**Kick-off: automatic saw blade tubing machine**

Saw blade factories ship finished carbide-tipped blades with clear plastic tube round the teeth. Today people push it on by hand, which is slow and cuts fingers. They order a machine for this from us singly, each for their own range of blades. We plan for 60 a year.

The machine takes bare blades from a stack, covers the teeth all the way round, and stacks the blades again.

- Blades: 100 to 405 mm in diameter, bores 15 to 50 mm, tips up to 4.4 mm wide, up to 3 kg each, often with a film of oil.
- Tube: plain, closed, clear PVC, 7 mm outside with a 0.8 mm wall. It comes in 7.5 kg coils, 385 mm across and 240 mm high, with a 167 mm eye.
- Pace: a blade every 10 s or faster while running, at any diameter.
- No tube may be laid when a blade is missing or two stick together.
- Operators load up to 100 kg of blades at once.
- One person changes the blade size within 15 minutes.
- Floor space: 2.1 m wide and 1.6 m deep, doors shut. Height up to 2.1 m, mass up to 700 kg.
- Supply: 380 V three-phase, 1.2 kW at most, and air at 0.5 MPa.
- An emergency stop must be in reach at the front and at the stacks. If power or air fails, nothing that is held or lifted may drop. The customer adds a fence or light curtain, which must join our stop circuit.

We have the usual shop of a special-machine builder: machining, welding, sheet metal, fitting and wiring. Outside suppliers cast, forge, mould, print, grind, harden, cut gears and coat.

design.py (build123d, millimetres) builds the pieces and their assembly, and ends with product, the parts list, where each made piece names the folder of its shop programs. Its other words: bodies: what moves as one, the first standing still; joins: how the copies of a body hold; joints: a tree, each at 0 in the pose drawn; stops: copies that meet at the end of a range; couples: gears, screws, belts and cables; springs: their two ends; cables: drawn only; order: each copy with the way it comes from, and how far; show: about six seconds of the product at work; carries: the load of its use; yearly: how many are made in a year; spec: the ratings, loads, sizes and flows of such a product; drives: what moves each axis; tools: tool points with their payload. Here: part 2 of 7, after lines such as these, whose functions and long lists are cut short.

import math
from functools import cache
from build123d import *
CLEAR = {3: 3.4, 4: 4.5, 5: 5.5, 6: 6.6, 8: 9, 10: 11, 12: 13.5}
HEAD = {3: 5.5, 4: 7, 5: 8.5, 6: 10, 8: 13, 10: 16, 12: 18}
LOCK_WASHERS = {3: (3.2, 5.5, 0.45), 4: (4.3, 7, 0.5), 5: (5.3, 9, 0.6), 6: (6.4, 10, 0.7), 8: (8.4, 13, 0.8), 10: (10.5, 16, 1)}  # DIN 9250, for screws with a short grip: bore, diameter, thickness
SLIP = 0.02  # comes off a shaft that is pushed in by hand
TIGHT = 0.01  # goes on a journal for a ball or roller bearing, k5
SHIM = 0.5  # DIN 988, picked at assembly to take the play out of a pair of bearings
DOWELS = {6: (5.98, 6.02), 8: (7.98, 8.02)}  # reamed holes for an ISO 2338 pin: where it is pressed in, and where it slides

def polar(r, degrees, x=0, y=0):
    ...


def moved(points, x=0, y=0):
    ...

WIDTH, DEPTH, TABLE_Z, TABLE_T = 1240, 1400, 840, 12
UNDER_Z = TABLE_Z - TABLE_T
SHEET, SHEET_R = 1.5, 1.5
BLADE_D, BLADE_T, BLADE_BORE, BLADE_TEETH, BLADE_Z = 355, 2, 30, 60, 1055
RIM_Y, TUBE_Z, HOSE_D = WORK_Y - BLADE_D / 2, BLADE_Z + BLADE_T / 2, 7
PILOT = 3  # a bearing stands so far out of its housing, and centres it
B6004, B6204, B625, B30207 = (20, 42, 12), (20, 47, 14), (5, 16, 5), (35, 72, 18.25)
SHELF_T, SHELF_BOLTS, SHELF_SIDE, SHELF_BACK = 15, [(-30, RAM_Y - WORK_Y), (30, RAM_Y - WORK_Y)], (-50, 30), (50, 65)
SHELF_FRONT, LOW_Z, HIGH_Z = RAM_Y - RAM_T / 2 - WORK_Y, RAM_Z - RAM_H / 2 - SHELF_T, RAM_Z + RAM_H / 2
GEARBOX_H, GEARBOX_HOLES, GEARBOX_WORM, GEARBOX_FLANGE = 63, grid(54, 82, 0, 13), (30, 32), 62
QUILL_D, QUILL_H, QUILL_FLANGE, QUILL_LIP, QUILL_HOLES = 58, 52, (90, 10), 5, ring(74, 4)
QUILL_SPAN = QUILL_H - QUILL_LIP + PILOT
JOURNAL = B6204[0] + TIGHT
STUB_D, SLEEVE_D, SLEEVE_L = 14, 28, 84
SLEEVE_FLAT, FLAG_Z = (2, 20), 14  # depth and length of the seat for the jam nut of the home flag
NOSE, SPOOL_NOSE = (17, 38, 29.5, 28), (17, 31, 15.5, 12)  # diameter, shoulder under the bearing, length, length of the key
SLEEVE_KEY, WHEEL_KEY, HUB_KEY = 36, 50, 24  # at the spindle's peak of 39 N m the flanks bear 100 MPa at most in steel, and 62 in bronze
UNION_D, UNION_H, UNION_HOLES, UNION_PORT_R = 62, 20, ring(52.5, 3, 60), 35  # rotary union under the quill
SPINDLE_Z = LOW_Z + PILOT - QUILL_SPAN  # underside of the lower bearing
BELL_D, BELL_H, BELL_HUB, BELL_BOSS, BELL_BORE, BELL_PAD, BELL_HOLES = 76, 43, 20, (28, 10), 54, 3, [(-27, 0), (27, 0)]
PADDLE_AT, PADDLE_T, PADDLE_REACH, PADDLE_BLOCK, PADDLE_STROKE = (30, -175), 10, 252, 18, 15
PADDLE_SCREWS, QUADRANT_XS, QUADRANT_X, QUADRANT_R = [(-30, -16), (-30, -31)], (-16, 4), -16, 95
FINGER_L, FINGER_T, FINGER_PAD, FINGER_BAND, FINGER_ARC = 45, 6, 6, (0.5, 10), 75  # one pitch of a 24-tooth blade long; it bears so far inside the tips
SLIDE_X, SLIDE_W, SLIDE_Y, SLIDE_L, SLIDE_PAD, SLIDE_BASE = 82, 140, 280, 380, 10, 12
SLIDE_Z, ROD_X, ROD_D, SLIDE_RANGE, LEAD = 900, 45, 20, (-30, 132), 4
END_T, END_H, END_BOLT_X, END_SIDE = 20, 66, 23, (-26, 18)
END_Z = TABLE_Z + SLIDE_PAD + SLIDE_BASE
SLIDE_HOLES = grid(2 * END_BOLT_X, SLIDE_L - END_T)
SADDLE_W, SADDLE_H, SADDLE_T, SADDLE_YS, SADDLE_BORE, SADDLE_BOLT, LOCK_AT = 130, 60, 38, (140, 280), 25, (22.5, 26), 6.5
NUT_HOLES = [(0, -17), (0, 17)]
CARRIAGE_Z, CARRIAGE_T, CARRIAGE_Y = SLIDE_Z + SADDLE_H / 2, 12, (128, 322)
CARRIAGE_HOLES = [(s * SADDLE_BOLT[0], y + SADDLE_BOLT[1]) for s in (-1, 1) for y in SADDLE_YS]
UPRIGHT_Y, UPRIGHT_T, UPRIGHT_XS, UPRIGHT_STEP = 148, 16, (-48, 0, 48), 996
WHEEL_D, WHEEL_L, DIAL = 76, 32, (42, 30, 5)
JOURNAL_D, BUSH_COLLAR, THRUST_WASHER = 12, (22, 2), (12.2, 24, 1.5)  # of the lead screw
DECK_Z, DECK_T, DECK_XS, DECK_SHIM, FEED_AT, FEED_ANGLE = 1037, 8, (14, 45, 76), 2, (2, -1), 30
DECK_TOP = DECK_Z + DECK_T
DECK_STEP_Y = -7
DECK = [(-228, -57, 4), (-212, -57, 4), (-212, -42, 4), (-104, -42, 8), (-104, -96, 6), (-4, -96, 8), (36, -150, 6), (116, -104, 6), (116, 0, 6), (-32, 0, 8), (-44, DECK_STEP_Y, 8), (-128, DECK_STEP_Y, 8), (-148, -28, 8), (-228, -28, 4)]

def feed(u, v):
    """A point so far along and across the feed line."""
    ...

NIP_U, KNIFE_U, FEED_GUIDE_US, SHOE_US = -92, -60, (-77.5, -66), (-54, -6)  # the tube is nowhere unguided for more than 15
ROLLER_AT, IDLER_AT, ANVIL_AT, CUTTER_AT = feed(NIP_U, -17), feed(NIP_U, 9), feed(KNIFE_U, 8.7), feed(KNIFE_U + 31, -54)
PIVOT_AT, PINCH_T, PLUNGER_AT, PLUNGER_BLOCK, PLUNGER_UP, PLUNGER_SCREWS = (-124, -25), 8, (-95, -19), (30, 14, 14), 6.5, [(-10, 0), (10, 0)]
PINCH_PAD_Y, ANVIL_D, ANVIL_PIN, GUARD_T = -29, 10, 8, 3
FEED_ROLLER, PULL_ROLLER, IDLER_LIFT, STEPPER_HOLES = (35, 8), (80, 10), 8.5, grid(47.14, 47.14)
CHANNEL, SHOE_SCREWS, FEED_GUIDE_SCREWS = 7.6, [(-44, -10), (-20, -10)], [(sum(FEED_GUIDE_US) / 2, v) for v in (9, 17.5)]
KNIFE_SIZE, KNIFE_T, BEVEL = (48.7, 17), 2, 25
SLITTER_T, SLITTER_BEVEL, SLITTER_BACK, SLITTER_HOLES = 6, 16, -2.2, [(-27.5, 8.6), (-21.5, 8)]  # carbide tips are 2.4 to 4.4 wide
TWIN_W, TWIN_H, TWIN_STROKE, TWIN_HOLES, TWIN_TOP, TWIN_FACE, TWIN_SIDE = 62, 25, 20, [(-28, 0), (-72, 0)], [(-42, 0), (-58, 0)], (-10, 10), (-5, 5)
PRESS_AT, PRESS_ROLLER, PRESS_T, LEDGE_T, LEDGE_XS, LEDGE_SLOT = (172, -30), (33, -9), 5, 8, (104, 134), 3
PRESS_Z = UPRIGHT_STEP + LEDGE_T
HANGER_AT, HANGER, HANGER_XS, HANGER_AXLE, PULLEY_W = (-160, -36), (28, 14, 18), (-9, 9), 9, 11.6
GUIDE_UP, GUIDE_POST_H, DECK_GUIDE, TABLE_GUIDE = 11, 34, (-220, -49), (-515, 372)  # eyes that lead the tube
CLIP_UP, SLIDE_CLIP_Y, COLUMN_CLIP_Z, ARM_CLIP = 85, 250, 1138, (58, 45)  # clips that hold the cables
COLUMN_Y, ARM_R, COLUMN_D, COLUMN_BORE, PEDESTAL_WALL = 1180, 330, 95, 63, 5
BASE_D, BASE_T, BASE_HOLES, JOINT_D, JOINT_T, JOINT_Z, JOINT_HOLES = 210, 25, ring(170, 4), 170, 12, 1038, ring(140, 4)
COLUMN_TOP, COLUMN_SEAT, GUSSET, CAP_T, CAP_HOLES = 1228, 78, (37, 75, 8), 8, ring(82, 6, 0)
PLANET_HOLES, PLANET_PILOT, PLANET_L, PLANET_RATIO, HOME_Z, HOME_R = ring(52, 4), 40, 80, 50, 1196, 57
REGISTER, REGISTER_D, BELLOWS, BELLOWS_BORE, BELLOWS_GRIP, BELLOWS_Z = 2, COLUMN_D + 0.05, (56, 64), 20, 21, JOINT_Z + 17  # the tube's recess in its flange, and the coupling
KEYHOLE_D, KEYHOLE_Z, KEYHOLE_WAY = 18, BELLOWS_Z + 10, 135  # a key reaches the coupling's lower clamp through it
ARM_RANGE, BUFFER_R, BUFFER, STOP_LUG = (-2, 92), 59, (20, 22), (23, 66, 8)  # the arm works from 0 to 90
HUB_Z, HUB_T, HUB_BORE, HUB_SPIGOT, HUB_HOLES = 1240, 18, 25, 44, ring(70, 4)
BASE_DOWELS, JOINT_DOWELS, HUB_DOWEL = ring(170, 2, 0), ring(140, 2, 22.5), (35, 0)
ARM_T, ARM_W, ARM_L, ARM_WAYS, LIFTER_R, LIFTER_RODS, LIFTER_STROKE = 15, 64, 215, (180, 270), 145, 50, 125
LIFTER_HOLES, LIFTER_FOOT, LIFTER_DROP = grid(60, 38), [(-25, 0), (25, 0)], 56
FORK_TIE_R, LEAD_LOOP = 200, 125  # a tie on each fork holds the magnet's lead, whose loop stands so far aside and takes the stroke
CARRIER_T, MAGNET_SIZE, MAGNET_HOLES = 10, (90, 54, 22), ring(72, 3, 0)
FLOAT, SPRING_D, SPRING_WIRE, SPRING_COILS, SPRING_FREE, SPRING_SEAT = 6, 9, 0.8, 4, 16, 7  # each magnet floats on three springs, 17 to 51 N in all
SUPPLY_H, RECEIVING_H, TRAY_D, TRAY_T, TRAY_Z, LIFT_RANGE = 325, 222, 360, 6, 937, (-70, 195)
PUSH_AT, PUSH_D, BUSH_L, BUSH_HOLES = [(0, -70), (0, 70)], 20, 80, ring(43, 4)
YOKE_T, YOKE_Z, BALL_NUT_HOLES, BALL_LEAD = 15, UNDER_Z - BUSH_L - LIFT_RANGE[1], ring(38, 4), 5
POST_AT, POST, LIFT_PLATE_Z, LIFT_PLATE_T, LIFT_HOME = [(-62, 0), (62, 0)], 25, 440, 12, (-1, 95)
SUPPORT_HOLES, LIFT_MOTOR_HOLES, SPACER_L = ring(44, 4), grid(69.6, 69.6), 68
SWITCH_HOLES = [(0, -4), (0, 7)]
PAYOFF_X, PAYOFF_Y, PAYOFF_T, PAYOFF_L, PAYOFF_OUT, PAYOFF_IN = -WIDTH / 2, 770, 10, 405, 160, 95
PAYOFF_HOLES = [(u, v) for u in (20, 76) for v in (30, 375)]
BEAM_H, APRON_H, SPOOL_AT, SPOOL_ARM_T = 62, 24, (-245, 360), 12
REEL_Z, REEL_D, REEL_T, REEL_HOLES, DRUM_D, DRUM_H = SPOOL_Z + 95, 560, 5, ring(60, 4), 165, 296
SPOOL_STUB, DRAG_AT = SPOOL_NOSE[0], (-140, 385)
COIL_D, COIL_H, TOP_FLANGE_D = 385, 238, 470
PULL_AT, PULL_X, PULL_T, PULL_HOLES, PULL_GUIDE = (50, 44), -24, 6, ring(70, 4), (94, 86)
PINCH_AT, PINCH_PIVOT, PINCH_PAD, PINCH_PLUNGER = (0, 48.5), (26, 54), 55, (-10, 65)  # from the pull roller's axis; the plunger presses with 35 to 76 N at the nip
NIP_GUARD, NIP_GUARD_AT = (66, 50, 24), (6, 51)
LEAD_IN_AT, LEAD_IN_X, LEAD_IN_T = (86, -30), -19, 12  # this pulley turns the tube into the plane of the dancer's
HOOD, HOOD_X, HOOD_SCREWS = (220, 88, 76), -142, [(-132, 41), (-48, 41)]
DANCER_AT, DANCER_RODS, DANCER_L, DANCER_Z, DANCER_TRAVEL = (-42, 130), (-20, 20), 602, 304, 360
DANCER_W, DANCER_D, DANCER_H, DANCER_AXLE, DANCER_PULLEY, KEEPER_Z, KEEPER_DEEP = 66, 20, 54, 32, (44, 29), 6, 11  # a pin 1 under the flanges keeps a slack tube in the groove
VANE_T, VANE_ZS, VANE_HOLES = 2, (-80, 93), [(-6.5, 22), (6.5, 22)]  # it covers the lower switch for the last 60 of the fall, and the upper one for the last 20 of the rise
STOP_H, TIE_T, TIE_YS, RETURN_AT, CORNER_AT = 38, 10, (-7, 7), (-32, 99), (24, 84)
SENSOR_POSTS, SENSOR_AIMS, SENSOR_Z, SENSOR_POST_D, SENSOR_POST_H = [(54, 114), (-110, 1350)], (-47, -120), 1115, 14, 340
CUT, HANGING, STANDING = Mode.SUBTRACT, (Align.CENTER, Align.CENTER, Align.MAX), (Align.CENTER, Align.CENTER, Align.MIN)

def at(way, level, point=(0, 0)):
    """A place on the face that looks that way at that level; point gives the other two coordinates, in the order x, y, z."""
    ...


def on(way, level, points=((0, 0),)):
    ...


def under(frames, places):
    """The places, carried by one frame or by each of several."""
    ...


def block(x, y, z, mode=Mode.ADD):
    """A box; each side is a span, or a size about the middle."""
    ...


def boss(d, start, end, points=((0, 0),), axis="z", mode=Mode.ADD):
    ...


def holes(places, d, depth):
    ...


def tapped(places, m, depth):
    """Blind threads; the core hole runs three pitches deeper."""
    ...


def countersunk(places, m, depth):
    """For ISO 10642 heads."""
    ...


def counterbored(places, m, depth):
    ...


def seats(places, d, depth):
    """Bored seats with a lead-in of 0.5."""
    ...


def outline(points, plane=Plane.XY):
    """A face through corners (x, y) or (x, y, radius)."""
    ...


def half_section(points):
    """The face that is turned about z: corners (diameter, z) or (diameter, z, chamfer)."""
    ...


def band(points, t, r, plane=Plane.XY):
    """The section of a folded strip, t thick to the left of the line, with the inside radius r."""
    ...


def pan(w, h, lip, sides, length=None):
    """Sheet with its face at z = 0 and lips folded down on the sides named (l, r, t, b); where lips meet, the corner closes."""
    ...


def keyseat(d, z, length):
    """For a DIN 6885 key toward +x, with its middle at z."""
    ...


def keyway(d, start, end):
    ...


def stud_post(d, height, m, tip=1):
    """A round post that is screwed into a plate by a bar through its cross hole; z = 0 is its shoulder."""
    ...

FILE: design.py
@cache
def make_quill():
    """For two bearings of 20 x 47 x 14; z = 0 is the face of its flange."""
    (flange, thick), d, seat = QUILL_FLANGE, B6204[1], QUILL_H - QUILL_LIP
    with BuildPart() as quill:
        revolve(half_section([(d, 0, 0.5), (flange, 0, 0.5), (flange, -thick, 0.5), (QUILL_D, -thick), (QUILL_D, -QUILL_H, 1), (d - 6, -QUILL_H), (d - 6, -seat), (d, -seat)]), Axis.Z)
        holes(on("+z", 0, QUILL_HOLES), CLEAR[6], thick)
        tapped(on("-z", -QUILL_H, UNION_HOLES), 3, 8)
    return quill.part


def nose_key(nose):
    """Shaft, middle and length of the key in a quill shaft's nose."""
    size, shoulder, length, key_length = nose
    return size, -shoulder - length / 2, key_length


TAIL_Z, TAIL_L = QUILL_SPAN + 6, SLEEVE_L / 2 + 0.5
SPINDLE_KEYS = [nose_key(NOSE), (STUB_D, TAIL_Z + TAIL_L / 2, SLEEVE_KEY)]


def quill_shaft(nose, end):
    """The bearings sit on both sides of its collar, from z = 0 to QUILL_SPAN; the nose points down, and end is the section above them."""
    (size, shoulder, length, _), wide = nose, B6204[2]
    with BuildPart() as shaft:
        revolve(half_section([(0, -shoulder - length), (size - SLIP, -shoulder - length, 0.5), (size - SLIP, -shoulder), (JOURNAL, -shoulder, 0.5), (JOURNAL, wide), (26, wide), (26, QUILL_SPAN - wide), (JOURNAL, QUILL_SPAN - wide), *end]), Axis.Z)
        keyseat(*nose_key(nose))
    return shaft.part


@cache
def make_spindle():
    with BuildPart() as spindle:
        add(quill_shaft(NOSE, [(JOURNAL, TAIL_Z, 0.5), (STUB_D - SLIP, TAIL_Z), (STUB_D - SLIP, TAIL_Z + TAIL_L, 0.5), (0, TAIL_Z + TAIL_L)]))
        keyseat(*SPINDLE_KEYS[1])
        tapped(on("-z", -NOSE[1] - NOSE[2]), 5, 12)
    return spindle.part


@cache
def make_spool_shaft():
    return quill_shaft(SPOOL_NOSE, [(JOURNAL, QUILL_SPAN + 1, 0.5), (0, QUILL_SPAN + 1)])


@cache
def make_drive_sleeve():
    with BuildPart() as sleeve:
        revolve(half_section([(STUB_D, 0, 0.5), (SLEEVE_D, 0, 0.5), (SLEEVE_D, SLEEVE_L, 0.5), (STUB_D, SLEEVE_L, 0.5)]), Axis.Z)
        keyway(STUB_D, 0, SLEEVE_L)
        block((-SLEEVE_D / 2, SLEEVE_FLAT[0] - SLEEVE_D / 2), SLEEVE_D, (FLAG_Z - SLEEVE_FLAT[1] / 2, FLAG_Z + SLEEVE_FLAT[1] / 2), CUT)
        holes(SLEEVE_SCREWS, 5, SLEEVE_D / 2)
    return sleeve.part


SLEEVE_SCREWS = on("-x", -SLEEVE_D / 2, [(0, FLAG_Z), (0, SLEEVE_L - FLAG_Z)])  # the head of the lower one is the flag of the home switch
SLEEVE_Z = SPINDLE_Z + TAIL_Z + 1
SHAFT_Z = SLEEVE_Z + SLEEVE_L / 2 + 0.5
SHAFT_L = HIGH_Z + SHELF_T + GEARBOX_H - SHAFT_Z
SHAFT_KEYS = [(STUB_D, SLEEVE_L / 4, SLEEVE_KEY), (STUB_D, SHAFT_L - GEARBOX_H / 2, WHEEL_KEY)]


@cache
def make_drive_shaft():
    with BuildPart() as shaft:
        revolve(half_section([(0, 0), (STUB_D - SLIP, 0, 0.5), (STUB_D - SLIP, SHAFT_L, 0.5), (0, SHAFT_L)]), Axis.Z)
        for seat in SHAFT_KEYS:
            keyseat(*seat)
    return shaft.part


@cache
def make_clamp_bell():
    """Hollow for the largest bore pin; z = 0 is the seat of the paddle arm."""
    d, (boss_d, top) = NOSE[0], BELL_BOSS
    with BuildPart() as bell:
        revolve(half_section([(d, top, 0.5), (boss_d, top, 0.5), (boss_d, 0), (BELL_D, 0, 1), (BELL_D, -BELL_H), (BELL_BORE, -BELL_H), (BELL_BORE, -BELL_HUB), (d, -BELL_HUB)]), Axis.Z)
        keyway(d, -BELL_HUB, top)
        tapped(on("+z", 0, BELL_HOLES), 5, 10)
    return bell.part


@cache
def make_clamp_pad():
    with BuildPart() as pad:
        with BuildSketch():
            Circle(BELL_D / 2)
            Circle(BELL_BORE / 2, mode=CUT)
        extrude(amount=BELL_PAD)
    return pad.part


@cache
def make_paddle_arm():
    """The paddle is set to the blade's rim along its slot."""
    with BuildPart() as arm:
        with BuildSketch():
            Circle(BELL_D / 2)
            with Locations((0, -PADDLE_REACH / 2)):
                RectangleRounded(26, PADDLE_REACH, 5)
            Circle(BELL_BOSS[0] / 2 + 0.2, mode=CUT)
            with Locations((0, -(PADDLE_REACH + 42) / 2)):
                SlotOverall(PADDLE_REACH - 58, 7.2, rotation=90, mode=CUT)
        extrude(amount=PADDLE_T)
        holes(on("+z", PADDLE_T, BELL_HOLES), CLEAR[5], PADDLE_T)
    return arm.part


PADDLE_FRONT = -40


@cache
def make_paddle_block():
    """About the axis of its cylinder; z = 0 is its top. Its round corner clears the bell when it is set for the smallest blade."""
    with BuildPart() as holder:
        extrude(outline([(-43, PADDLE_FRONT, 1), (13, PADDLE_FRONT, 1), (13, 13, 6), (-13, 13, 12.9), (-13, -8, 5), (-43, -8, 1)]), -PADDLE_BLOCK)
        holes(on("+z", 0), 16, PADDLE_BLOCK)
        holes(on("+z", 0, PADDLE_SCREWS), 6, PADDLE_BLOCK)
        tapped(on("-y", PADDLE_FRONT, [(x, -PADDLE_BLOCK / 2) for x in QUADRANT_XS]), 4, 9)
    return holder.part


@cache
def make_quadrant():
    """It shields the paddle's cylinder; the origin is the centre of its arc."""
    with BuildPart() as plate:
        with BuildSketch():
            Polygon((-18, -9), (38, -9), polar(QUADRANT_R + 20, 26), (120, 120), (-18, 120), align=None)
            Circle(QUADRANT_R, mode=Mode.INTERSECT)
            SlotArc(Edge.make_circle(QUADRANT_R - 13, start_angle=34, end_angle=78), 12, mode=CUT)
            SlotArc(Edge.make_circle(QUADRANT_R - 42, start_angle=28, end_angle=58), 16, mode=CUT)
            with Locations((2, 52)):
                SlotOverall(46, 20, rotation=90, mode=CUT)
            with Locations((-18, (PADDLE_BLOCK + PADDLE_T) / 2)):
                Rectangle(35, PADDLE_T + 1, mode=CUT)
            with Locations(*[(x - QUADRANT_X, 0) for x in QUADRANT_XS]):
                Circle(CLEAR[4] / 2, mode=CUT)
        extrude(amount=3)
    return plate.part


def finger_band():
    """The strip of the rim that the paddle bears on, about its cylinder, which stands over the tips; the blade's centre lies toward +y."""
    near, far = FINGER_BAND
    with BuildSketch(mode=Mode.PRIVATE) as strip_of_rim:
        with Locations((0, near + FINGER_ARC)):
            Circle(FINGER_ARC)
        RectangleRounded(FINGER_L, 2 * far, 2, mode=Mode.INTERSECT)
    return strip_of_rim.sketch


@cache
def make_paddle_finger():
    """It is set on the piston rod's thread and locked by a nut."""
    with BuildPart() as finger:
        with BuildSketch():
            add(finger_band())
            Circle(6)
        extrude(amount=FINGER_T)
        holes(on("+z", FINGER_T), 5, FINGER_T)
    return finger.part


@cache
def make_finger_pad():
    with BuildPart() as pad:
        extrude(finger_band(), -FINGER_PAD)
    return pad.part


# Tool slide


def slide_plate(thick):
    with BuildPart() as plate:
        block(SLIDE_W, SLIDE_L, (0, thick))
        holes(on("+z", thick, SLIDE_HOLES), CLEAR[8], thick)
    return plate.part


@cache
def make_slide_pad():
    return slide_plate(SLIDE_PAD)


@cache
def make_slide_base():
    return slide_plate(SLIDE_BASE)


END_TOP = END_Z + END_H - SLIDE_Z
RODS = [(-ROD_X, 0), (ROD_X, 0)]


@cache
def make_end_block():
    """About the lead screw."""
    with BuildPart() as end:
        block(SLIDE_W, (END_TOP - END_H, END_TOP), END_T)
        seats(on("+z", END_T / 2, RODS), ROD_D, END_T)
        seats(on("+z", END_T / 2), 16, END_T)
        counterbored(on("+y", END_TOP, [(-END_BOLT_X, 0), (END_BOLT_X, 0)]), 8, END_H)
        tapped(on("-x", -SLIDE_W / 2, [(v, 0) for v in END_SIDE]), 5, 10)
    return end.part


SKIRT_HOLES = [(s * (SLIDE_L - END_T) / 2, v) for s in (-1, 1) for v in END_SIDE]


@cache
def make_slide_skirt():
    with BuildPart() as skirt:
        block(SLIDE_L, (END_TOP - END_H - SLIDE_BASE + 1, END_TOP), (0, 2))
        holes(on("+z", 2, SKIRT_HOLES), CLEAR[5], 2)
    return skirt.part


def tapped_rod(d, length, m, depth):
    """Rod with a thread in each end."""
    with BuildPart() as rod:
        revolve(half_section([(0, 0), (d, 0, 0.5), (d, length, 0.5), (0, length)]), Axis.Z)
        tapped(on("+z", length) + on("-z", 0), m, depth)
    return rod.part


@cache
def make_slide_rod():
    return tapped_rod(ROD_D - SLIP, SLIDE_L, 8, 20)


@cache
def make_saddle():
    """About the lead screw, with its front at z = 0."""
    with BuildPart() as saddle:
        block(SADDLE_W, SADDLE_H, (-SADDLE_T, 0))
        seats(on("+z", 0, RODS + [(0, 0)]), SADDLE_BORE, SADDLE_T)
        tapped(on("+z", 0, NUT_HOLES), 4, 10)
        tapped(on("+y", SADDLE_H / 2, [(s * SADDLE_BOLT[0], -SADDLE_BOLT[1]) for s in (-1, 1)]), 8, 16)
        holes(on("+x", SADDLE_W / 2, [(0, -LOCK_AT)]), 6, SADDLE_W / 2 - ROD_X)
    return saddle.part


@cache
def make_handwheel():
    """Its hub stands on z = 0."""
    outer, inner, deep = DIAL
    with BuildPart() as wheel:
        revolve(half_section([(JOURNAL_D, 0, 0.5), (28, 0, 0.5), (28, 14), (WHEEL_D, 14, 3), (WHEEL_D, WHEEL_L, 3), (outer, WHEEL_L, 0.5), (outer, WHEEL_L - deep), (JOURNAL_D, WHEEL_L - deep)]), Axis.Z)
        holes(on("+y", 14, [(0, 7)]), 5, 14)
    return wheel.part


@cache
def make_dial_ring():
    """A plain ring without ticks: the slide is set against a blade."""
    outer, inner, deep = DIAL
    with BuildPart() as dial:
        revolve(half_section([(inner, 0), (outer + 0.08, 0, 0.5), (outer + 0.08, deep + 2, 0.5), (inner, deep + 2, 0.5)]), Axis.Z)
    return dial.part


SLIDE_CLIP = at("+x", SLIDE_W / 2, (SLIDE_CLIP_Y - UPRIGHT_Y, CARRIAGE_T / 2))


@cache
def make_carriage():
    """Its origin lies under the upright."""
    with BuildPart() as plate:
        with BuildSketch():
            with Locations((0, sum(CARRIAGE_Y) / 2 - UPRIGHT_Y)):
                RectangleRounded(SLIDE_W, CARRIAGE_Y[1] - CARRIAGE_Y[0], 3)
        extrude(amount=CARRIAGE_T)
        holes(on("+z", CARRIAGE_T, moved(CARRIAGE_HOLES, 0, -UPRIGHT_Y)), CLEAR[8], CARRIAGE_T)
        countersunk(on("-z", 0, [(x, 0) for x in UPRIGHT_XS]), 8, CARRIAGE_T)
        tapped([SLIDE_CLIP], 6, 11)
    return plate.part


UPRIGHT_Z = CARRIAGE_Z + CARRIAGE_T


@cache
def make_upright():
    top, step = DECK_Z - DECK_SHIM - UPRIGHT_Z, UPRIGHT_STEP - UPRIGHT_Z
    with BuildPart() as upright:
        extrude(outline([(-64, 0), (64, 0), (64, step), (4, step, 7), (4, top), (-80, top), (-80, top - 30), (-64, top - 46, 8)]), UPRIGHT_T / 2, both=True)
        tapped(on("-y", 0, [(x, 0) for x in UPRIGHT_XS]), 8, 16)
        tapped(on("+y", top, [(x - SLIDE_X, 0) for x in DECK_XS]) + on("+y", step, [(x - SLIDE_X, 0) for x in LEDGE_XS]), 6, 14)
    return upright.part


@cache
def make_deck_shim():
    """Picked from 1 to 3 thick to bring the slitter level with the clamped blade; it slides out to the front once the deck's three screws are slack."""
    with BuildPart() as shim:
        with BuildSketch():
            with Locations((DECK_XS[1], -4)):
                RectangleRounded(82, UPRIGHT_T + 8, 2)
            with Locations(*[(x, UPRIGHT_T / 2) for x in DECK_XS]):
                SlotCenterToCenter(UPRIGHT_T, 7, rotation=90, mode=CUT)
        extrude(amount=DECK_SHIM)
    return shim.part


DECK_SCREWS = [(x, UPRIGHT_Y - RIM_Y) for x in DECK_XS]
LEDGE_SCREWS = [(x, UPRIGHT_Y - RIM_Y) for x in LEDGE_XS]
HANGER_SCREWS = [(x, 0) for x in HANGER_XS]


@cache
def make_tool_deck():
    with BuildPart() as deck:
        extrude(outline(DECK), DECK_T)
        holes(on("+z", DECK_T, [ROLLER_AT]), 38.4, DECK_T)  # for the pilot of a 57 mm stepper
        holes(on("+z", DECK_T, moved(STEPPER_HOLES, *ROLLER_AT)), 4, DECK_T)
        countersunk(on("+z", DECK_T, moved(HANGER_SCREWS, *HANGER_AT)), 4, DECK_T)
        countersunk(on("+z", DECK_T, DECK_SCREWS), 6, DECK_T)
        holes(on("+z", DECK_T, [feed(*p) for p in SHOE_SCREWS + FEED_GUIDE_SCREWS] + [polar(u, FEED_ANGLE + 90, *CUTTER_AT) for u, _ in TWIN_HOLES]), 4, DECK_T)
        holes(on("+z", DECK_T, moved(PLUNGER_SCREWS, *PLUNGER_AT)), 4, DECK_T)
        holes(on("+z", DECK_T, [PIVOT_AT]), 5, DECK_T)
        holes(on("+z", DECK_T, [DECK_GUIDE]), 6, DECK_T)
        holes(on("+z", DECK_T, [ANVIL_AT]), ANVIL_PIN, DECK_T)
        holes(on("+y", DECK_STEP_Y, [(ANVIL_AT[0], DECK_T / 2)]), 4, DECK_STEP_Y - ANVIL_AT[1])
    return deck.part


@cache
def make_idler_lever():
    """It lies on the deck, about whose origin it is drawn, and presses the tube on the feed roller."""
    with BuildPart() as lever:
        extrude(outline([(-132, -17, 5), (-132, -33, 6), (-87, -45, 6), (-76, -45, 5.9), (-76, PINCH_PAD_Y, 3), (-113, PINCH_PAD_Y, 3), (-116, -17, 5)]), PINCH_T)
        holes(on("+z", PINCH_T, [PIVOT_AT]), 8.1, PINCH_T)
        holes(on("+z", PINCH_T, [IDLER_AT]), 5, PINCH_T)
    return lever.part


@cache
def make_plunger_block():
    wide, deep, high = PLUNGER_BLOCK
    with BuildPart() as holder:
        block(wide, deep, (0, high))
        holes(on("+z", high, PLUNGER_SCREWS), CLEAR[4], high)
        holes(on("+y", deep / 2, [(0, PLUNGER_UP)]), 8, deep)
    return holder.part


@cache
def make_guide_post():
    return tapped_rod(14, GUIDE_POST_H, 6, 12.5)


def grooved_roller(d, bore):
    """Its groove, at z = 0, is as wide as the flattened tube; its hub points down."""
    hub, groove, rim = bore + 10, 5.25, 6.75
    with BuildPart() as roller:
        revolve(half_section([(bore, -15, 0.3), (hub, -15, 0.5), (hub, -rim), (d, -rim, 0.5), (d, -groove), (d - 3, -groove), (d - 3, groove), (d, groove), (d, rim, 0.5), (bore, rim, 0.3)]), Axis.Z)
        holes(on("+x", hub / 2, [(0, -10)]), 4, hub / 2)
    return roller.part


@cache
def make_feed_roller():
    return grooved_roller(*FEED_ROLLER)


@cache
def make_pull_roller():
    return grooved_roller(*PULL_ROLLER)


def spacer(d, bore, length):
    with BuildPart() as tube:
        revolve(half_section([(bore, 0), (d, 0, 0.3), (d, length, 0.3), (bore, length)]), Axis.Z)
    return tube.part


@cache
def make_idler_spacer():
    return spacer(8, 5.2, IDLER_LIFT)


TUBE_UP = TUBE_Z - DECK_TOP
SHOE_H, SHOE_HALF, SHOE_MOUTH, FUNNELS, SHOE_CORNER = 22, 15, 5.5, (10, 12), 3
SHOE_POCKETS = [((-4.5, SHOE_HALF + 5), TUBE_UP - SLITTER_T / 2), ((-4.5, 5), TUBE_UP - 5)]  # from and to across the line, and floor: the slitter's seat, the trough for the opened tube
SHOE_BACK = [(SHOE_US[1], 2.3), (-28, SHOE_HALF)]  # 2 off the teeth, so that the wrapped rim passes


def channel(u, length, funnel):
    """The tube's way along x, with a funnel at u."""
    mouth = on("-x", u, [(0, TUBE_UP)])
    holes(mouth, CHANNEL, length)
    with Locations(*mouth):
        Cone(CHANNEL / 2, funnel / 2, (funnel - CHANNEL) / 2, align=HANGING, mode=CUT)


@cache
def make_feed_guide():
    """It takes the tube from the nip and leads it to the knife."""
    start, end = FEED_GUIDE_US
    with BuildPart() as guide:
        block(FEED_GUIDE_US, (-6, 22), (0, SHOE_H))
        channel(start, end - start, FUNNELS[0])
        holes(on("+z", SHOE_H, FEED_GUIDE_SCREWS), CLEAR[4], SHOE_H)
    return guide.part


@cache
def shoe_blank():
    """The shoe before its top is opened."""
    start, end = SHOE_US
    with BuildPart() as shoe:
        extrude(outline([(start, -SHOE_HALF), (end, -SHOE_HALF), *SHOE_BACK, (start, SHOE_HALF)]), SHOE_H)
        channel(start, 2 * SHOE_MOUTH, FUNNELS[1])
        holes(on("+z", SHOE_H, SHOE_SCREWS), CLEAR[4], SHOE_H)
        tapped(on("-z", 0, SLITTER_HOLES), 3, TUBE_UP)
    return shoe.part


@cache
def make_guide_shoe():
    """Its mouth centres the tube on the slitter's point; its trough backs the opened tube up to the teeth."""
    start = SHOE_US[0] + SHOE_MOUTH
    with BuildPart() as shoe:
        add(shoe_blank())
        for (near, far), floor in SHOE_POCKETS:
            extrude(outline([(start, near, SHOE_CORNER), (0, near), (0, far), (start, far, SHOE_CORNER)], Plane.XY.offset(floor)), SHOE_H, mode=CUT)
    return shoe.part


@cache
def make_shoe_cover():
    with BuildPart() as cover:  # it roofs the nip, the knife and the slitter
        extrude(outline([(NIP_U - 20, -33, 5), (SHOE_US[1], -33, 3), (SHOE_US[1], 2, 1), (-42, 23, 5), (NIP_U - 20, 23, 5)]), GUARD_T)
        holes(on("+z", GUARD_T, SHOE_SCREWS + FEED_GUIDE_SCREWS), CLEAR[4], GUARD_T)
    return cover.part


SLITTER_EDGE, SLITTER_HEEL = [feed(-39.3, SHOE_HALF), feed(-48, 0)], [feed(-40, SLITTER_BACK), feed(SLITTER_BACK * math.tan(math.radians(FEED_ANGLE)), SLITTER_BACK)]
SLITTER_BEVELS = [(*edge, side * z, side * angle) for edge, z, angle in ((SLITTER_EDGE, 0, SLITTER_BEVEL), (SLITTER_HEEL, SLITTER_T / 4, 45)) for side in (1, -1)]
HOLLOW_D, HOLLOW_Y = 8, 2  # the wrapped rim passes through this hollow


def bevel(start, end, z, angle):
    """Grinds the edge from start to end; the steel lies to its left and rises from z at that angle, or falls."""
    along = (Vector(*end) - Vector(*start)).normalized()
    plane = Plane(Vector(*start) - along * 15, Vector(-along.Y, along.X), along)
    rise, slope = math.copysign(4, angle), math.tan(math.radians(angle))
    extrude(outline([(0, z), (rise / slope, z + rise), (-1, z + rise), (-1, z)], plane), math.dist(start, end) + 30, mode=CUT)


@cache
def slitter_blank():
    """The slitter before it is hollowed and ground."""
    with BuildPart() as blade:
        extrude(outline([*SLITTER_EDGE, *SLITTER_HEEL, FEED_AT, feed(-SHOE_HALF / math.tan(math.radians(FEED_ANGLE)), SHOE_HALF)]), SLITTER_T / 2, both=True)
        holes(on("+z", SLITTER_T / 2, [feed(*p) for p in SLITTER_HOLES]), CLEAR[3], SLITTER_T)
    return blade.part


@cache
def make_slitter():
    """A plough, drawn about the blade's foremost point and middle plane. Its point enters the tube, its raked edge slits the wall,
    its wedge spreads the slit to 6, and its heel stays in the tube until both lips lie over the teeth."""
    with BuildPart() as blade:
        add(slitter_blank())
        boss(HOLLOW_D, -50, 10, [(HOLLOW_Y, 0)], "x", CUT)
        for face in SLITTER_BEVELS:
            bevel(*face)
    return blade.part


KNIFE_EDGE = [(KNIFE_SIZE[0], -KNIFE_SIZE[1] / 2), (KNIFE_SIZE[0], KNIFE_SIZE[1] / 2)]


@cache
def make_knife():
    with BuildPart() as knife:
        block((0, KNIFE_SIZE[0]), KNIFE_SIZE[1], (0, KNIFE_T))
        bevel(*KNIFE_EDGE, 0, BEVEL)
        holes(on("+z", KNIFE_T, [(5, v) for v in TWIN_SIDE]), CLEAR[3], KNIFE_T)
    return knife.part


@cache
def make_anvil():
    with BuildPart() as anvil:  # brass, to spare the knife; it is turned to a fresh face as it wears
        revolve(half_section([(0, -7.5), (ANVIL_PIN - SLIP, -7.5, 0.5), (ANVIL_PIN - SLIP, 0), (ANVIL_D, 0), (ANVIL_D, SHOE_H - 1, 0.5), (0, SHOE_H - 1)]), Axis.Z)
    return anvil.part


@cache
def make_press_ledge():
    """Its origin lies under the nose of the press cylinder; its slots bring the roller nearer to small blades."""
    with BuildPart() as ledge:
        extrude(outline([(-78, -TWIN_W / 2, 3), (80, -TWIN_W / 2, 3), (80, TWIN_W / 2 - 4, 3), (-78, TWIN_W / 2 - 4, 3)]), LEDGE_T)
        with BuildSketch():
            with Locations(*moved(LEDGE_SCREWS, -PRESS_AT[0], -PRESS_AT[1] - LEDGE_SLOT / 2)):
                SlotCenterToCenter(LEDGE_SLOT, CLEAR[6] + 1.4, rotation=90)
        extrude(amount=LEDGE_T, mode=CUT)
        holes(on("+z", LEDGE_T, [(-u, v) for u, v in TWIN_HOLES]), 4, LEDGE_T)
    return ledge.part


PRESS_TOP = TUBE_Z - B625[2] / 2 - 2


@cache
def make_press_arm():
    """Its origin is the middle of the cylinder's nose."""
    top, (x, y) = PRESS_TOP - PRESS_Z - TWIN_H / 2, moved([PRESS_ROLLER], -PRESS_AT[0], -PRESS_AT[1])[0]
    with BuildPart() as arm:
        extrude(band([(0, -9), (0, top), (x - 8, top)], PRESS_T, PRESS_T, Plane.XZ), 40, both=True)
        extrude(outline([(1, -18), (1, y + 8), (x - 7.5, y + 8, 7), (x - 7.5, y - 8, 7), (-81, y - 8, 20), (-26, -18, 10)]), 60, both=True, mode=Mode.INTERSECT)
        holes(on("+x", 0, [(v, 0) for v in TWIN_FACE]), CLEAR[4], PRESS_T)
        holes(on("+z", top, [(x, y)]), 5, PRESS_T)
    return arm.part


@cache
def make_pulley_block():
    with BuildPart() as hanger:
        block(*HANGER[:2], (0, HANGER[2]))
        tapped(on("-z", 0, HANGER_SCREWS), 4, 11)
        holes(on("-y", -HANGER[1] / 2, [(0, HANGER_AXLE)]), 6, HANGER[1])
    return hanger.part


def pulley(d, root):
    with BuildPart() as wheel:
        half = PULLEY_W / 2
        revolve(half_section([(8.1, -half), (d, -half, 0.5), (d, -3.8), (root, -3.8), (root, 3.8), (d, 3.8), (d, half, 0.5), (8.1, half)]), Axis.Z)
    return wheel.part


@cache
def make_guide_pulley():
    return pulley(57, 49)


@cache
def make_dancer_pulley():
    return pulley(*DANCER_PULLEY)


# Column and arm


def flange(d, thick, bore, *patterns):
    """Each pattern is (points, diameter) of its holes."""
    with BuildPart() as plate:
        with BuildSketch():
            Circle(d / 2)
            Circle(bore / 2, mode=CUT)
        extrude(amount=thick)
        for points, hole in patterns:
            holes(on("+z", thick, points), hole, thick)
    return plate.part


PEDESTAL_H, PEDESTAL_BORE = JOINT_Z - JOINT_T - TABLE_Z - BASE_T, COLUMN_D - 2 * PEDESTAL_WALL
COLUMN_Z = JOINT_Z + JOINT_T
COLUMN_H = COLUMN_TOP - COLUMN_Z + REGISTER
KEYHOLE = Rot(0, 0, KEYHOLE_WAY) * at("+x", COLUMN_D / 2, (0, KEYHOLE_Z - COLUMN_TOP))


@cache
def make_pedestal_foot():
    return flange(BASE_D, BASE_T, PEDESTAL_BORE, (BASE_HOLES, CLEAR[10]), (BASE_DOWELS, DOWELS[8][1]))


@cache
def make_pedestal_flange():
    return flange(JOINT_D, JOINT_T, PEDESTAL_BORE, (JOINT_HOLES, 8), (JOINT_DOWELS, DOWELS[6][0]))


def round_tube(d, wall, length):
    with BuildPart() as tube:
        with BuildSketch():
            Circle(d / 2)
            Circle(d / 2 - wall, mode=CUT)
        extrude(amount=length)
    return tube.part


@cache
def make_pedestal_tube():
    return round_tube(COLUMN_D, PEDESTAL_WALL, PEDESTAL_H)

@cache
def make_column_flange():
    """The recess for the tube and the pilot of the planetary reducer are bored in one setting."""
    with BuildPart() as plate:
        Cylinder(JOINT_D / 2, JOINT_T, align=STANDING)
        holes(on("+z", JOINT_T), PLANET_PILOT, JOINT_T)
        seats(on("+z", JOINT_T), REGISTER_D, REGISTER)
        holes(on("+z", JOINT_T, JOINT_HOLES), CLEAR[8], JOINT_T)
        holes(on("+z", JOINT_T, JOINT_DOWELS), DOWELS[6][1], JOINT_T)
        holes(on("+z", JOINT_T, PLANET_HOLES), CLEAR[5], JOINT_T)
    return plate.part


@cache
def make_column_tube():
    """For two 30207 bearings, whose seat is bored to size once flange, gussets and stop lugs are welded on; z = 0 is its top."""
    with BuildPart() as tube:
        revolve(half_section([(B30207[1], 0, 0.5), (COLUMN_D, 0, 0.5), (COLUMN_D, -COLUMN_H), (COLUMN_BORE, -COLUMN_H), (COLUMN_BORE, -COLUMN_SEAT), (B30207[1], -COLUMN_SEAT)]), Axis.Z)
        tapped(on("+z", 0, CAP_HOLES), 4, 10)
        tapped(on("-y", -COLUMN_D / 2, moved(SWITCH_HOLES, 0, HOME_Z - COLUMN_TOP)), 3, 8)
        tapped(on("+y", COLUMN_D / 2, [(0, COLUMN_CLIP_Z - COLUMN_TOP)]), 6, 11)
        holes([KEYHOLE], KEYHOLE_D, COLUMN_D / 2)
    return tube.part


@cache
def make_column_gusset():
    """Its inner edge stands on the y axis."""
    wide, high, thick = GUSSET
    with BuildPart() as gusset:
        extrude(outline([(6, 0), (wide, 0), (wide, 5), (5, high), (0, high), (0, 6)]), thick / 2, both=True)
    return gusset.part


@cache
def make_stop_lug():
    """Its inner edge stands on the y axis, and is set back from y = 0 up, where it passes the cap and the hub."""
    wide, high, thick = STOP_LUG
    top = HUB_Z + HUB_T - 4 - COLUMN_TOP
    with BuildPart() as lug:
        extrude(outline([(0, top - high), (8, top - high), (wide, -10, 5), (wide, top, 3), (1.5, top), (1.5, 0), (0, -2)]), thick / 2, both=True)
    return lug.part


@cache
def make_column_cap():
    with BuildPart() as cap:
        revolve(half_section([(B30207[0] + 0.6, CAP_T), (COLUMN_D, CAP_T, 0.5), (COLUMN_D, 0, 0.5), (B30207[1] + 0.4, 0), (B30207[1] + 0.4, SHIM), (COLUMN_BORE, SHIM), (COLUMN_BORE, 2), (B30207[0] + 0.6, 2)]), Axis.Z)
        countersunk(on("+z", CAP_T, CAP_HOLES), 4, CAP_T)
    return cap.part


ARM_TAIL = BELLOWS_Z + BELLOWS[1] - BELLOWS_GRIP - HUB_Z
ARM_KEY_Z = (HUB_T + ARM_T) / 2


@cache
def make_arm_shaft():
    """The hub stands on its shoulder at z = 0."""
    d, wide = B30207[0] + TIGHT, B30207[2]
    upper, lower, top, stub = COLUMN_TOP - wide - HUB_Z, COLUMN_TOP - COLUMN_SEAT + wide - HUB_Z, HUB_T + ARM_T - 0.5, BELLOWS_BORE - SLIP
    with BuildPart() as shaft:
        revolve(half_section([(0, ARM_TAIL), (stub, ARM_TAIL, 0.5), (stub, ARM_TAIL + BELLOWS_GRIP), (34, ARM_TAIL + BELLOWS_GRIP, 1), (34, lower - wide - 4), (d, lower - wide - 2), (d, lower), (44, lower), (44, upper), (d, upper), (d, 0, 0.5), (HUB_BORE - SLIP, 0), (HUB_BORE - SLIP, top, 0.5), (0, top)]), Axis.Z)
        keyseat(HUB_BORE, ARM_KEY_Z, HUB_KEY)
        tapped(on("+z", top), 10, 20)
    return shaft.part


@cache
def make_arm_hub():
    top, spigot = HUB_T + ARM_T, HUB_SPIGOT - SLIP
    with BuildPart() as hub:
        revolve(half_section([(HUB_BORE, 0, 0.5), (COLUMN_D, 0, 1), (COLUMN_D, HUB_T, 0.5), (spigot, HUB_T), (spigot, top, 0.5), (HUB_BORE, top)]), Axis.Z)
        keyway(HUB_BORE, 0, top)
        holes(on("+z", HUB_T, HUB_HOLES), 6, HUB_T)
        holes(on("+z", HUB_T, [HUB_DOWEL]), DOWELS[6][0], HUB_T)
    return hub.part


FORK_TIES = under([Rot(0, 0, way) for way in ARM_WAYS], [at("+y", ARM_W / 2, (FORK_TIE_R, ARM_T / 2)) * Rot(0, 0, 180)])


@cache
def make_swing_arm():
    """Two forks at right angles, each for one gripper's cylinder."""
    with BuildPart() as arm:
        with BuildSketch():
            Circle(HOME_R + 11)
            for way in ARM_WAYS:
                with Locations(Rot(0, 0, way) * Pos(ARM_L / 2, 0)):
                    RectangleRounded(ARM_L, ARM_W, 5)
                with Locations(Rot(0, 0, way) * Pos(ARM_L, 0)):
                    SlotOverall(2 * (ARM_L - LIFTER_R + LIFTER_RODS + 10), 20, mode=CUT)
        extrude(amount=ARM_T)
        seats(on("-z", 0), HUB_SPIGOT, ARM_T)
        holes(on("+z", ARM_T, HUB_HOLES) + under([Rot(0, 0, way) * Pos(LIFTER_R, 0) for way in ARM_WAYS], on("+z", ARM_T, LIFTER_HOLES)), CLEAR[6], ARM_T)
        holes(on("+z", ARM_T, [(0, -HOME_R), polar(*ARM_CLIP)]), 6, ARM_T)
        holes(on("+z", ARM_T, [(0, BUFFER_R)]), 8, ARM_T)
        holes(on("+z", ARM_T, [HUB_DOWEL]), DOWELS[6][1], ARM_T)
        tapped(FORK_TIES, 4, 12)
    return arm.part


@cache
def make_magnet_carrier():
    """About the magnet; it reaches back along -x to its cylinder."""
    back = ARM_R - LIFTER_R
    with BuildPart() as carrier:
        with BuildSketch():
            Circle(MAGNET_SIZE[0] / 2)
            with Locations((-(back + 60) / 2, 0)):
                RectangleRounded(back + 60, 40, 5)
            Circle(MAGNET_SIZE[1] / 2, mode=CUT)
        extrude(amount=CARRIER_T)
        holes(on("+z", CARRIER_T, MAGNET_HOLES), 6.3, CARRIER_T)
        holes(on("-z", 0, MAGNET_HOLES), SPRING_D + 0.5, SPRING_SEAT)
        holes(on("+z", CARRIER_T, moved(LIFTER_FOOT, -back)), CLEAR[6], CARRIER_T)
    return carrier.part


@cache
def make_magnet_spring():
    return round_tube(SPRING_D, SPRING_WIRE, FLOAT + SPRING_SEAT)


# Stack lifts


@cache
def make_supply_rod():
    return stud_post(BLADE_BORE - 1, SUPPLY_H, 10, 4)


@cache
def make_receiving_rod():
    return stud_post(14, RECEIVING_H, 10, 3)


@cache
def make_stack_tray():
    with BuildPart() as tray:
        with BuildSketch():
            Circle(TRAY_D / 2)
            Circle(26, mode=CUT)
        extrude(amount=TRAY_T)
        countersunk(on("+z", TRAY_T, PUSH_AT), 8, TRAY_T)
    return tray.part


@cache
def make_push_rod():
    return tapped_rod(PUSH_D - SLIP, TRAY_Z - YOKE_Z, 8, 20)


@cache
def make_lift_yoke():
    with BuildPart() as yoke:
        with BuildSketch():
            RectangleRounded(70, 170, 8)
            Circle(14.2, mode=CUT)
        extrude(amount=YOKE_T)
        holes(on("+z", YOKE_T, PUSH_AT), CLEAR[8], YOKE_T)
        holes(on("+z", YOKE_T, BALL_NUT_HOLES), 5, YOKE_T)
    return yoke.part


POST_SWITCH = at("-y", -POST / 2, LIFT_HOME) * Rot(0, 0, -90)  # it faces the yoke's edge across 2


@cache
def make_lift_post():
    length = UNDER_Z - LIFT_PLATE_Z
    with BuildPart() as post:
        block(POST, POST, (0, length))
        tapped(on("+z", length) + on("-z", 0), 10, 20)
        tapped(under(POST_SWITCH, on("+z", 0, SWITCH_HOLES)), 3, 8)
    return post.part


@cache
def make_lift_plate():
    with BuildPart() as plate:
        with BuildSketch():
            RectangleRounded(156, 92, 8)
            Circle(18.2, mode=CUT)
        extrude(amount=LIFT_PLATE_T)
        holes(on("+z", LIFT_PLATE_T, SUPPORT_HOLES), 4, LIFT_PLATE_T)
        holes(on("+z", LIFT_PLATE_T, LIFT_MOTOR_HOLES), 6, LIFT_PLATE_T)
        holes(on("+z", LIFT_PLATE_T, POST_AT), CLEAR[10], LIFT_PLATE_T)
    return plate.part


@cache
def make_motor_spacer():
    return spacer(14, CLEAR[6], SPACER_L)


@cache
def make_sensor_post():
    return stud_post(SENSOR_POST_D, SENSOR_POST_H, 8)


@cache
def make_sensor_arm():
    """Set along its post to the height of the stack."""
    with BuildPart() as arm:
        extrude(outline([(-48, -7), (-22, -7, 5), (-12, -12, 5), (14, -12, 3), (14, 12, 3), (-12, 12, 5), (-22, 7, 5), (-48, 7)]), 20)
        holes(on("+z", 20), SENSOR_POST_D + 0.1, 20)
        holes(on("+x", 14, [(0, 10)]), 6, 14)
        tapped(on("-x", -48, [(0, 4.5), (0, 15.5)]), 3, 8)
    return arm.part


# Pay-off

DANCER_HOLES = [(DANCER_AT[0] + u, DANCER_AT[1]) for u in DANCER_RODS]


@cache
def make_payoff_deck():
    with BuildPart() as deck:
        with BuildSketch():
            with Locations(((PAYOFF_IN - PAYOFF_OUT) / 2, PAYOFF_L / 2)):
                RectangleRounded(PAYOFF_IN + PAYOFF_OUT, PAYOFF_L, 2)
            with Locations((RETURN_AT[0] - 4, RETURN_AT[1] + 14.5)):
                RectangleRounded(68, 15, 2, mode=CUT)
            with Locations((LEAD_IN_X + 6, 70)):
                RectangleRounded(10, 80, 2, mode=CUT)
            with Locations((-75, 275)):
                RectangleRounded(110, 190, 20, mode=CUT)
        extrude(amount=PAYOFF_T)
        holes(on("+z", PAYOFF_T, PAYOFF_HOLES), CLEAR[8], PAYOFF_T)
        holes(on("+z", PAYOFF_T, DANCER_HOLES), CLEAR[5], PAYOFF_T)
        holes(on("+z", PAYOFF_T, moved(HANGER_SCREWS, *RETURN_AT)), CLEAR[4], PAYOFF_T)
        holes(on("+z", PAYOFF_T, SENSOR_POSTS[:1]), 8, PAYOFF_T)
        holes(on("+z", PAYOFF_T, [DRAG_AT]), 12, PAYOFF_T)
        countersunk(on("-z", 0, [CORNER_AT]), 6, PAYOFF_T)
    return deck.part


@cache
def make_payoff_beam():
    with BuildPart() as beam:
        block((0, PAYOFF_L), (-BEAM_H, 0), (0, PAYOFF_T))
    return beam.part


@cache
def make_payoff_apron():
    """Its heel stands just off the cabinet's top rail."""
    with BuildPart() as apron:
        extrude(outline([(-0.5, 0), (PAYOFF_T - PAYOFF_OUT, 0), (PAYOFF_T - PAYOFF_OUT, -APRON_H), (-40, -APRON_H, 5), (-8, 2 - BEAM_H), (-0.5, 2 - BEAM_H)]), PAYOFF_T)
    return apron.part


@cache
def make_spool_arm():
    """About the spool's axis."""
    root = -PAYOFF_OUT - SPOOL_AT[0]
    with BuildPart() as arm:
        extrude(outline([(-46, -45, 12), (root, -45), (root, 45), (-46, 45, 12)]), SPOOL_ARM_T)
        holes(on("+z", SPOOL_ARM_T), B6204[1] - 6, SPOOL_ARM_T)
        seats(on("+z", SPOOL_ARM_T), B6204[1], PILOT + SHIM)
        holes(on("+z", SPOOL_ARM_T, QUILL_HOLES), 6, SPOOL_ARM_T)
    return arm.part


@cache
def make_pull_bracket():
    """It stands on the pay-off's deck, about whose origin it is drawn; the gearmotor lies inside it."""
    motor = at("+x", PULL_X, PULL_AT)
    with BuildPart() as bracket:
        extrude(band([(-148, SHEET), (PULL_X, SHEET), (PULL_X, PULL_GUIDE[0] + 9)], PULL_T, PULL_T), PULL_AT[1] + PINCH_PLUNGER[1] + 8)
        block((PULL_X - PULL_T, PULL_X), (PULL_AT[0] + 34, PULL_GUIDE[0] + 9), (0, 40), CUT)
        holes(on("+x", PULL_X, [PULL_GUIDE]), 6, PULL_T)
        block((-149, PULL_X + 1), (0, 22), (HOOD[1] - 8, 120), CUT)
        holes([motor], 26, PULL_T)
        holes(under(motor, on("+z", 0, PULL_HOLES)), CLEAR[4], PULL_T)
        holes(under(motor, on("+z", 0, moved(PLUNGER_SCREWS, *PINCH_PLUNGER))), 4, PULL_T)
        holes([motor * Pos(*PINCH_PIVOT)] + on("-y", SHEET, HOOD_SCREWS), 5, PULL_T)
    return bracket.part


@cache
def make_pinch_lever():
    """It lies on the pull bracket, is drawn about the roller's axis, and presses the tube on the roller."""
    (x, y), low = PINCH_PIVOT, PINCH_AT[1] - 5.5
    with BuildPart() as lever:
        extrude(outline([(-16, PINCH_PAD, 2), (-16, low, 4), (8, low, 6), (x + 8, y - 8, 6), (x + 8, y + 8, 6), (x - 8, y + 8, 5), (x - 12, PINCH_PAD, 3)]), PINCH_T)
        holes(on("+z", PINCH_T, [PINCH_PIVOT]), 8.1, PINCH_T)
        holes(on("+z", PINCH_T, [PINCH_AT]), 5, PINCH_T)
    return lever.part


@cache
def make_nip_guard():
    """It covers the nip from the side and from above; the guide eye closes the way in."""
    with BuildPart() as guard:
        pan(*NIP_GUARD, "t")
        holes(on("+z", 0, moved(PLUNGER_SCREWS, PINCH_PLUNGER[0] - NIP_GUARD_AT[0], PINCH_PLUNGER[1] - NIP_GUARD_AT[1])), CLEAR[4], SHEET)
    return guard.part


@cache
def make_lead_in_lug():
    """It hangs under the deck, and is drawn about its pulley's axle."""
    top = -LEAD_IN_AT[1]
    with BuildPart() as lug:
        extrude(outline([(-20, top), (-8, -10, 3), (8, -10, 3), (8, top)]), LEAD_IN_T)
        holes(on("+z", LEAD_IN_T), 6, LEAD_IN_T)
    return lug.part


@cache
def make_pull_hood():
    with BuildPart() as hood:
        pan(*HOOD, "lt")
        holes(on("+z", 0, moved(HOOD_SCREWS, -HOOD_X, -HOOD[1] / 2)), CLEAR[5], SHEET)
    return hood.part


REEL_HUB = 17


@cache
def make_reel_hub():
    with BuildPart() as hub:
        revolve(half_section([(SPOOL_STUB, 0, 0.5), (76, 0, 1), (76, REEL_HUB, 0.5), (SPOOL_STUB, REEL_HUB)]), Axis.Z)
        keyway(SPOOL_STUB, 0, REEL_HUB)
        counterbored(on("-z", 0, REEL_HOLES), 5, REEL_HUB)
        holes(on("-x", -38, [(0, REEL_HUB / 2)]), 6, 38)
        holes(on("-x", -38, [(0, REEL_HUB / 2)]), 7, 17)
    return hub.part


@cache
def make_reel_plate():
    return flange(REEL_D, REEL_T, 20, (REEL_HOLES, 5))


@cache
def make_reel_drum():
    return round_tube(DRUM_D, 2, DRUM_H)


@cache
def make_reel_lid():
    with BuildPart() as lid:
        Cylinder(DRUM_D / 2, 2, align=STANDING)
    return lid.part


@cache
def make_reel_flange():
    """It lies on the coil, and lifts off to change it."""
    with BuildPart() as disc:
        with BuildSketch():
            Circle(TOP_FLANGE_D / 2)
            Circle(DRUM_D / 2 + 0.75, mode=CUT)
        extrude(amount=4)
    return disc.part


@cache
def make_dancer_rod():
    return tapped_rod(10, DANCER_L, 5, 12.5)


@cache
def make_dancer_tie():
    """It holds the foot of the rods to the cabinet's panel."""
    reach = -DANCER_AT[0]
    with BuildPart() as tie:
        extrude(outline([(-30, -13, 4), (reach, -13), (reach, 13), (-30, 13, 4)]), TIE_T)
        holes(on("+z", TIE_T, [(u, 0) for u in DANCER_RODS]), CLEAR[5], TIE_T)
        tapped(on("+x", reach, [(v, TIE_T / 2) for v in TIE_YS]), 5, 11)
    return tie.part


@cache
def make_dancer():
    with BuildPart() as weight:
        block(DANCER_W, DANCER_D, (0, DANCER_H))
        holes(on("+z", DANCER_H, [(u, 0) for u in DANCER_RODS]), 10.5, DANCER_H)
        holes(on("-y", -DANCER_D / 2, [(0, DANCER_AXLE)]), 6, DANCER_D)
        holes(on("-y", -DANCER_D / 2, [(0, KEEPER_Z)]), DOWELS[6][0], DANCER_D)
        tapped(on("-x", -DANCER_W / 2, VANE_HOLES), 3, 5)
    return weight.part


@cache
def make_dancer_vane():
    """Steel, which the switches sense at their full range; it passes 2 from their faces."""
    (low, high), near, far = VANE_ZS, 11, 29
    with BuildPart() as vane:
        extrude(outline([(u, v, 3) for u, v in ((far, low), (far, 36), (-near, 36), (-near, high), (-far, high), (-far, 8), (near, 8), (near, low))]), VANE_T)
        holes(on("+z", VANE_T, VANE_HOLES), CLEAR[3], VANE_T)
    return vane.part


STOP_SWITCH = at("-y", -11, (15, STOP_H / 2)) * Rot(0, 0, 90)


@cache
def make_dancer_stop():
    """A collar on one rod, which carries a switch."""
    with BuildPart() as stop:
        block((-10, 24), 22, (0, STOP_H))
        holes(on("+z", STOP_H), 10.1, STOP_H)
        holes(on("+y", 11, [(0, STOP_H / 2)]), 5, 11)
        tapped(under(STOP_SWITCH, on("+z", 0, SWITCH_HOLES)), 3, 8)
    return stop.part


# Standard parts


def hex_socket(m, top, deep):
    with BuildSketch(Plane.XY.offset(top), mode=Mode.PRIVATE) as socket:
        RegularPolygon(0.4 * m, 6, major_radius=False)
    extrude(socket.sketch, -deep, mode=CUT)


def screw(m, length, head, deep):
    with BuildPart() as part:
        revolve(half_section([(0, -length), (m, -length, min(0.6, 0.12 * m)), *head, (0, head[-1][1])]), Axis.Z)
        hex_socket(m if head[-1][0] > m else 0.6 * m, head[-1][1], deep)
    return part.part


@cache
def cap_screw(m, length):
    return screw(m, length, [(m, 0), (HEAD[m], 0), (HEAD[m], m, m / 10)], 0.55 * m)


@cache
def button_screw(m, length):
    d, high = {4: 7.6, 5: 9.5, 6: 10.5, 8: 14}[m], 0.55 * m
    return screw(m, length, [(m, 0), (d, 0), (d, 0.2 * high), (0.82 * d, 0.65 * high), (1.05 * m, high)], 0.6 * high)


@cache
def flat_screw(m, length):
    return screw(m, length, [(m, -0.62 * m), (2.24 * m, 0)], 0.4 * m)


@cache
def set_screw(m, length):
    return screw(m, length, [(m, 0)], 0.4 * m)


HEXAGONS = {4: (7, 3.2, 2.8), 5: (8, 4.7, 3.5), 6: (10, 5.2, 4), 8: (13, 4, 5.3), 10: (16, 8.4, 6.4), 16: (24, 14.8, 10)}  # across flats, height of the nut (a thin one for M8) and of the head


@cache
def nut(m, thin=False):
    flats, high, _ = HEXAGONS[m]
    with BuildPart() as part:
        with BuildSketch():
            RegularPolygon(flats / 2, 6, major_radius=False)
            Circle(m / 2, mode=CUT)
        extrude(amount=m / 2 if thin else high)
    return part.part


def bush(d, bore, length, collar=(0, 0)):
    """From z = 0 down, with its collar above."""
    with BuildPart() as part:
        boss(d, -length, 0)
        if collar[0]:
            boss(collar[0], 0, collar[1])
        boss(bore, -length, collar[1], mode=CUT)
    return part.part


@cache
def washer(bore, d, thick):
    with BuildPart() as part:
        boss(d, 0, thick)
        boss(bore, 0, thick, mode=CUT)
    return part.part


def lock_washer(m):
    return washer(*LOCK_WASHERS[m])


LOCKED = {m: Pos(0, 0, size[2]) for m, size in LOCK_WASHERS.items()}  # a screw's head on its lock washer


@cache
def hex_bolt(m, length):
    flats, _, high = HEXAGONS[m]
    with BuildPart() as bolt:
        with BuildSketch():
            RegularPolygon(flats / 2, 6, major_radius=False)
        extrude(amount=high)
        boss(m, -length, 0)
    return bolt.part


@cache
def spring_plunger(m, length, pin_d, out):
    """Its pin ends at z = 0, pushed in by half its stroke; the spring lies inside."""
    with BuildPart() as plunger:
        revolve(half_section([(0, 0), (pin_d, 0, 0.5), (pin_d, out), (m, out, 0.5), (m, out + length, 0.5), (0, out + length)]), Axis.Z)
        hex_socket(m, out + length, 0.4 * m)
    return plunger.part
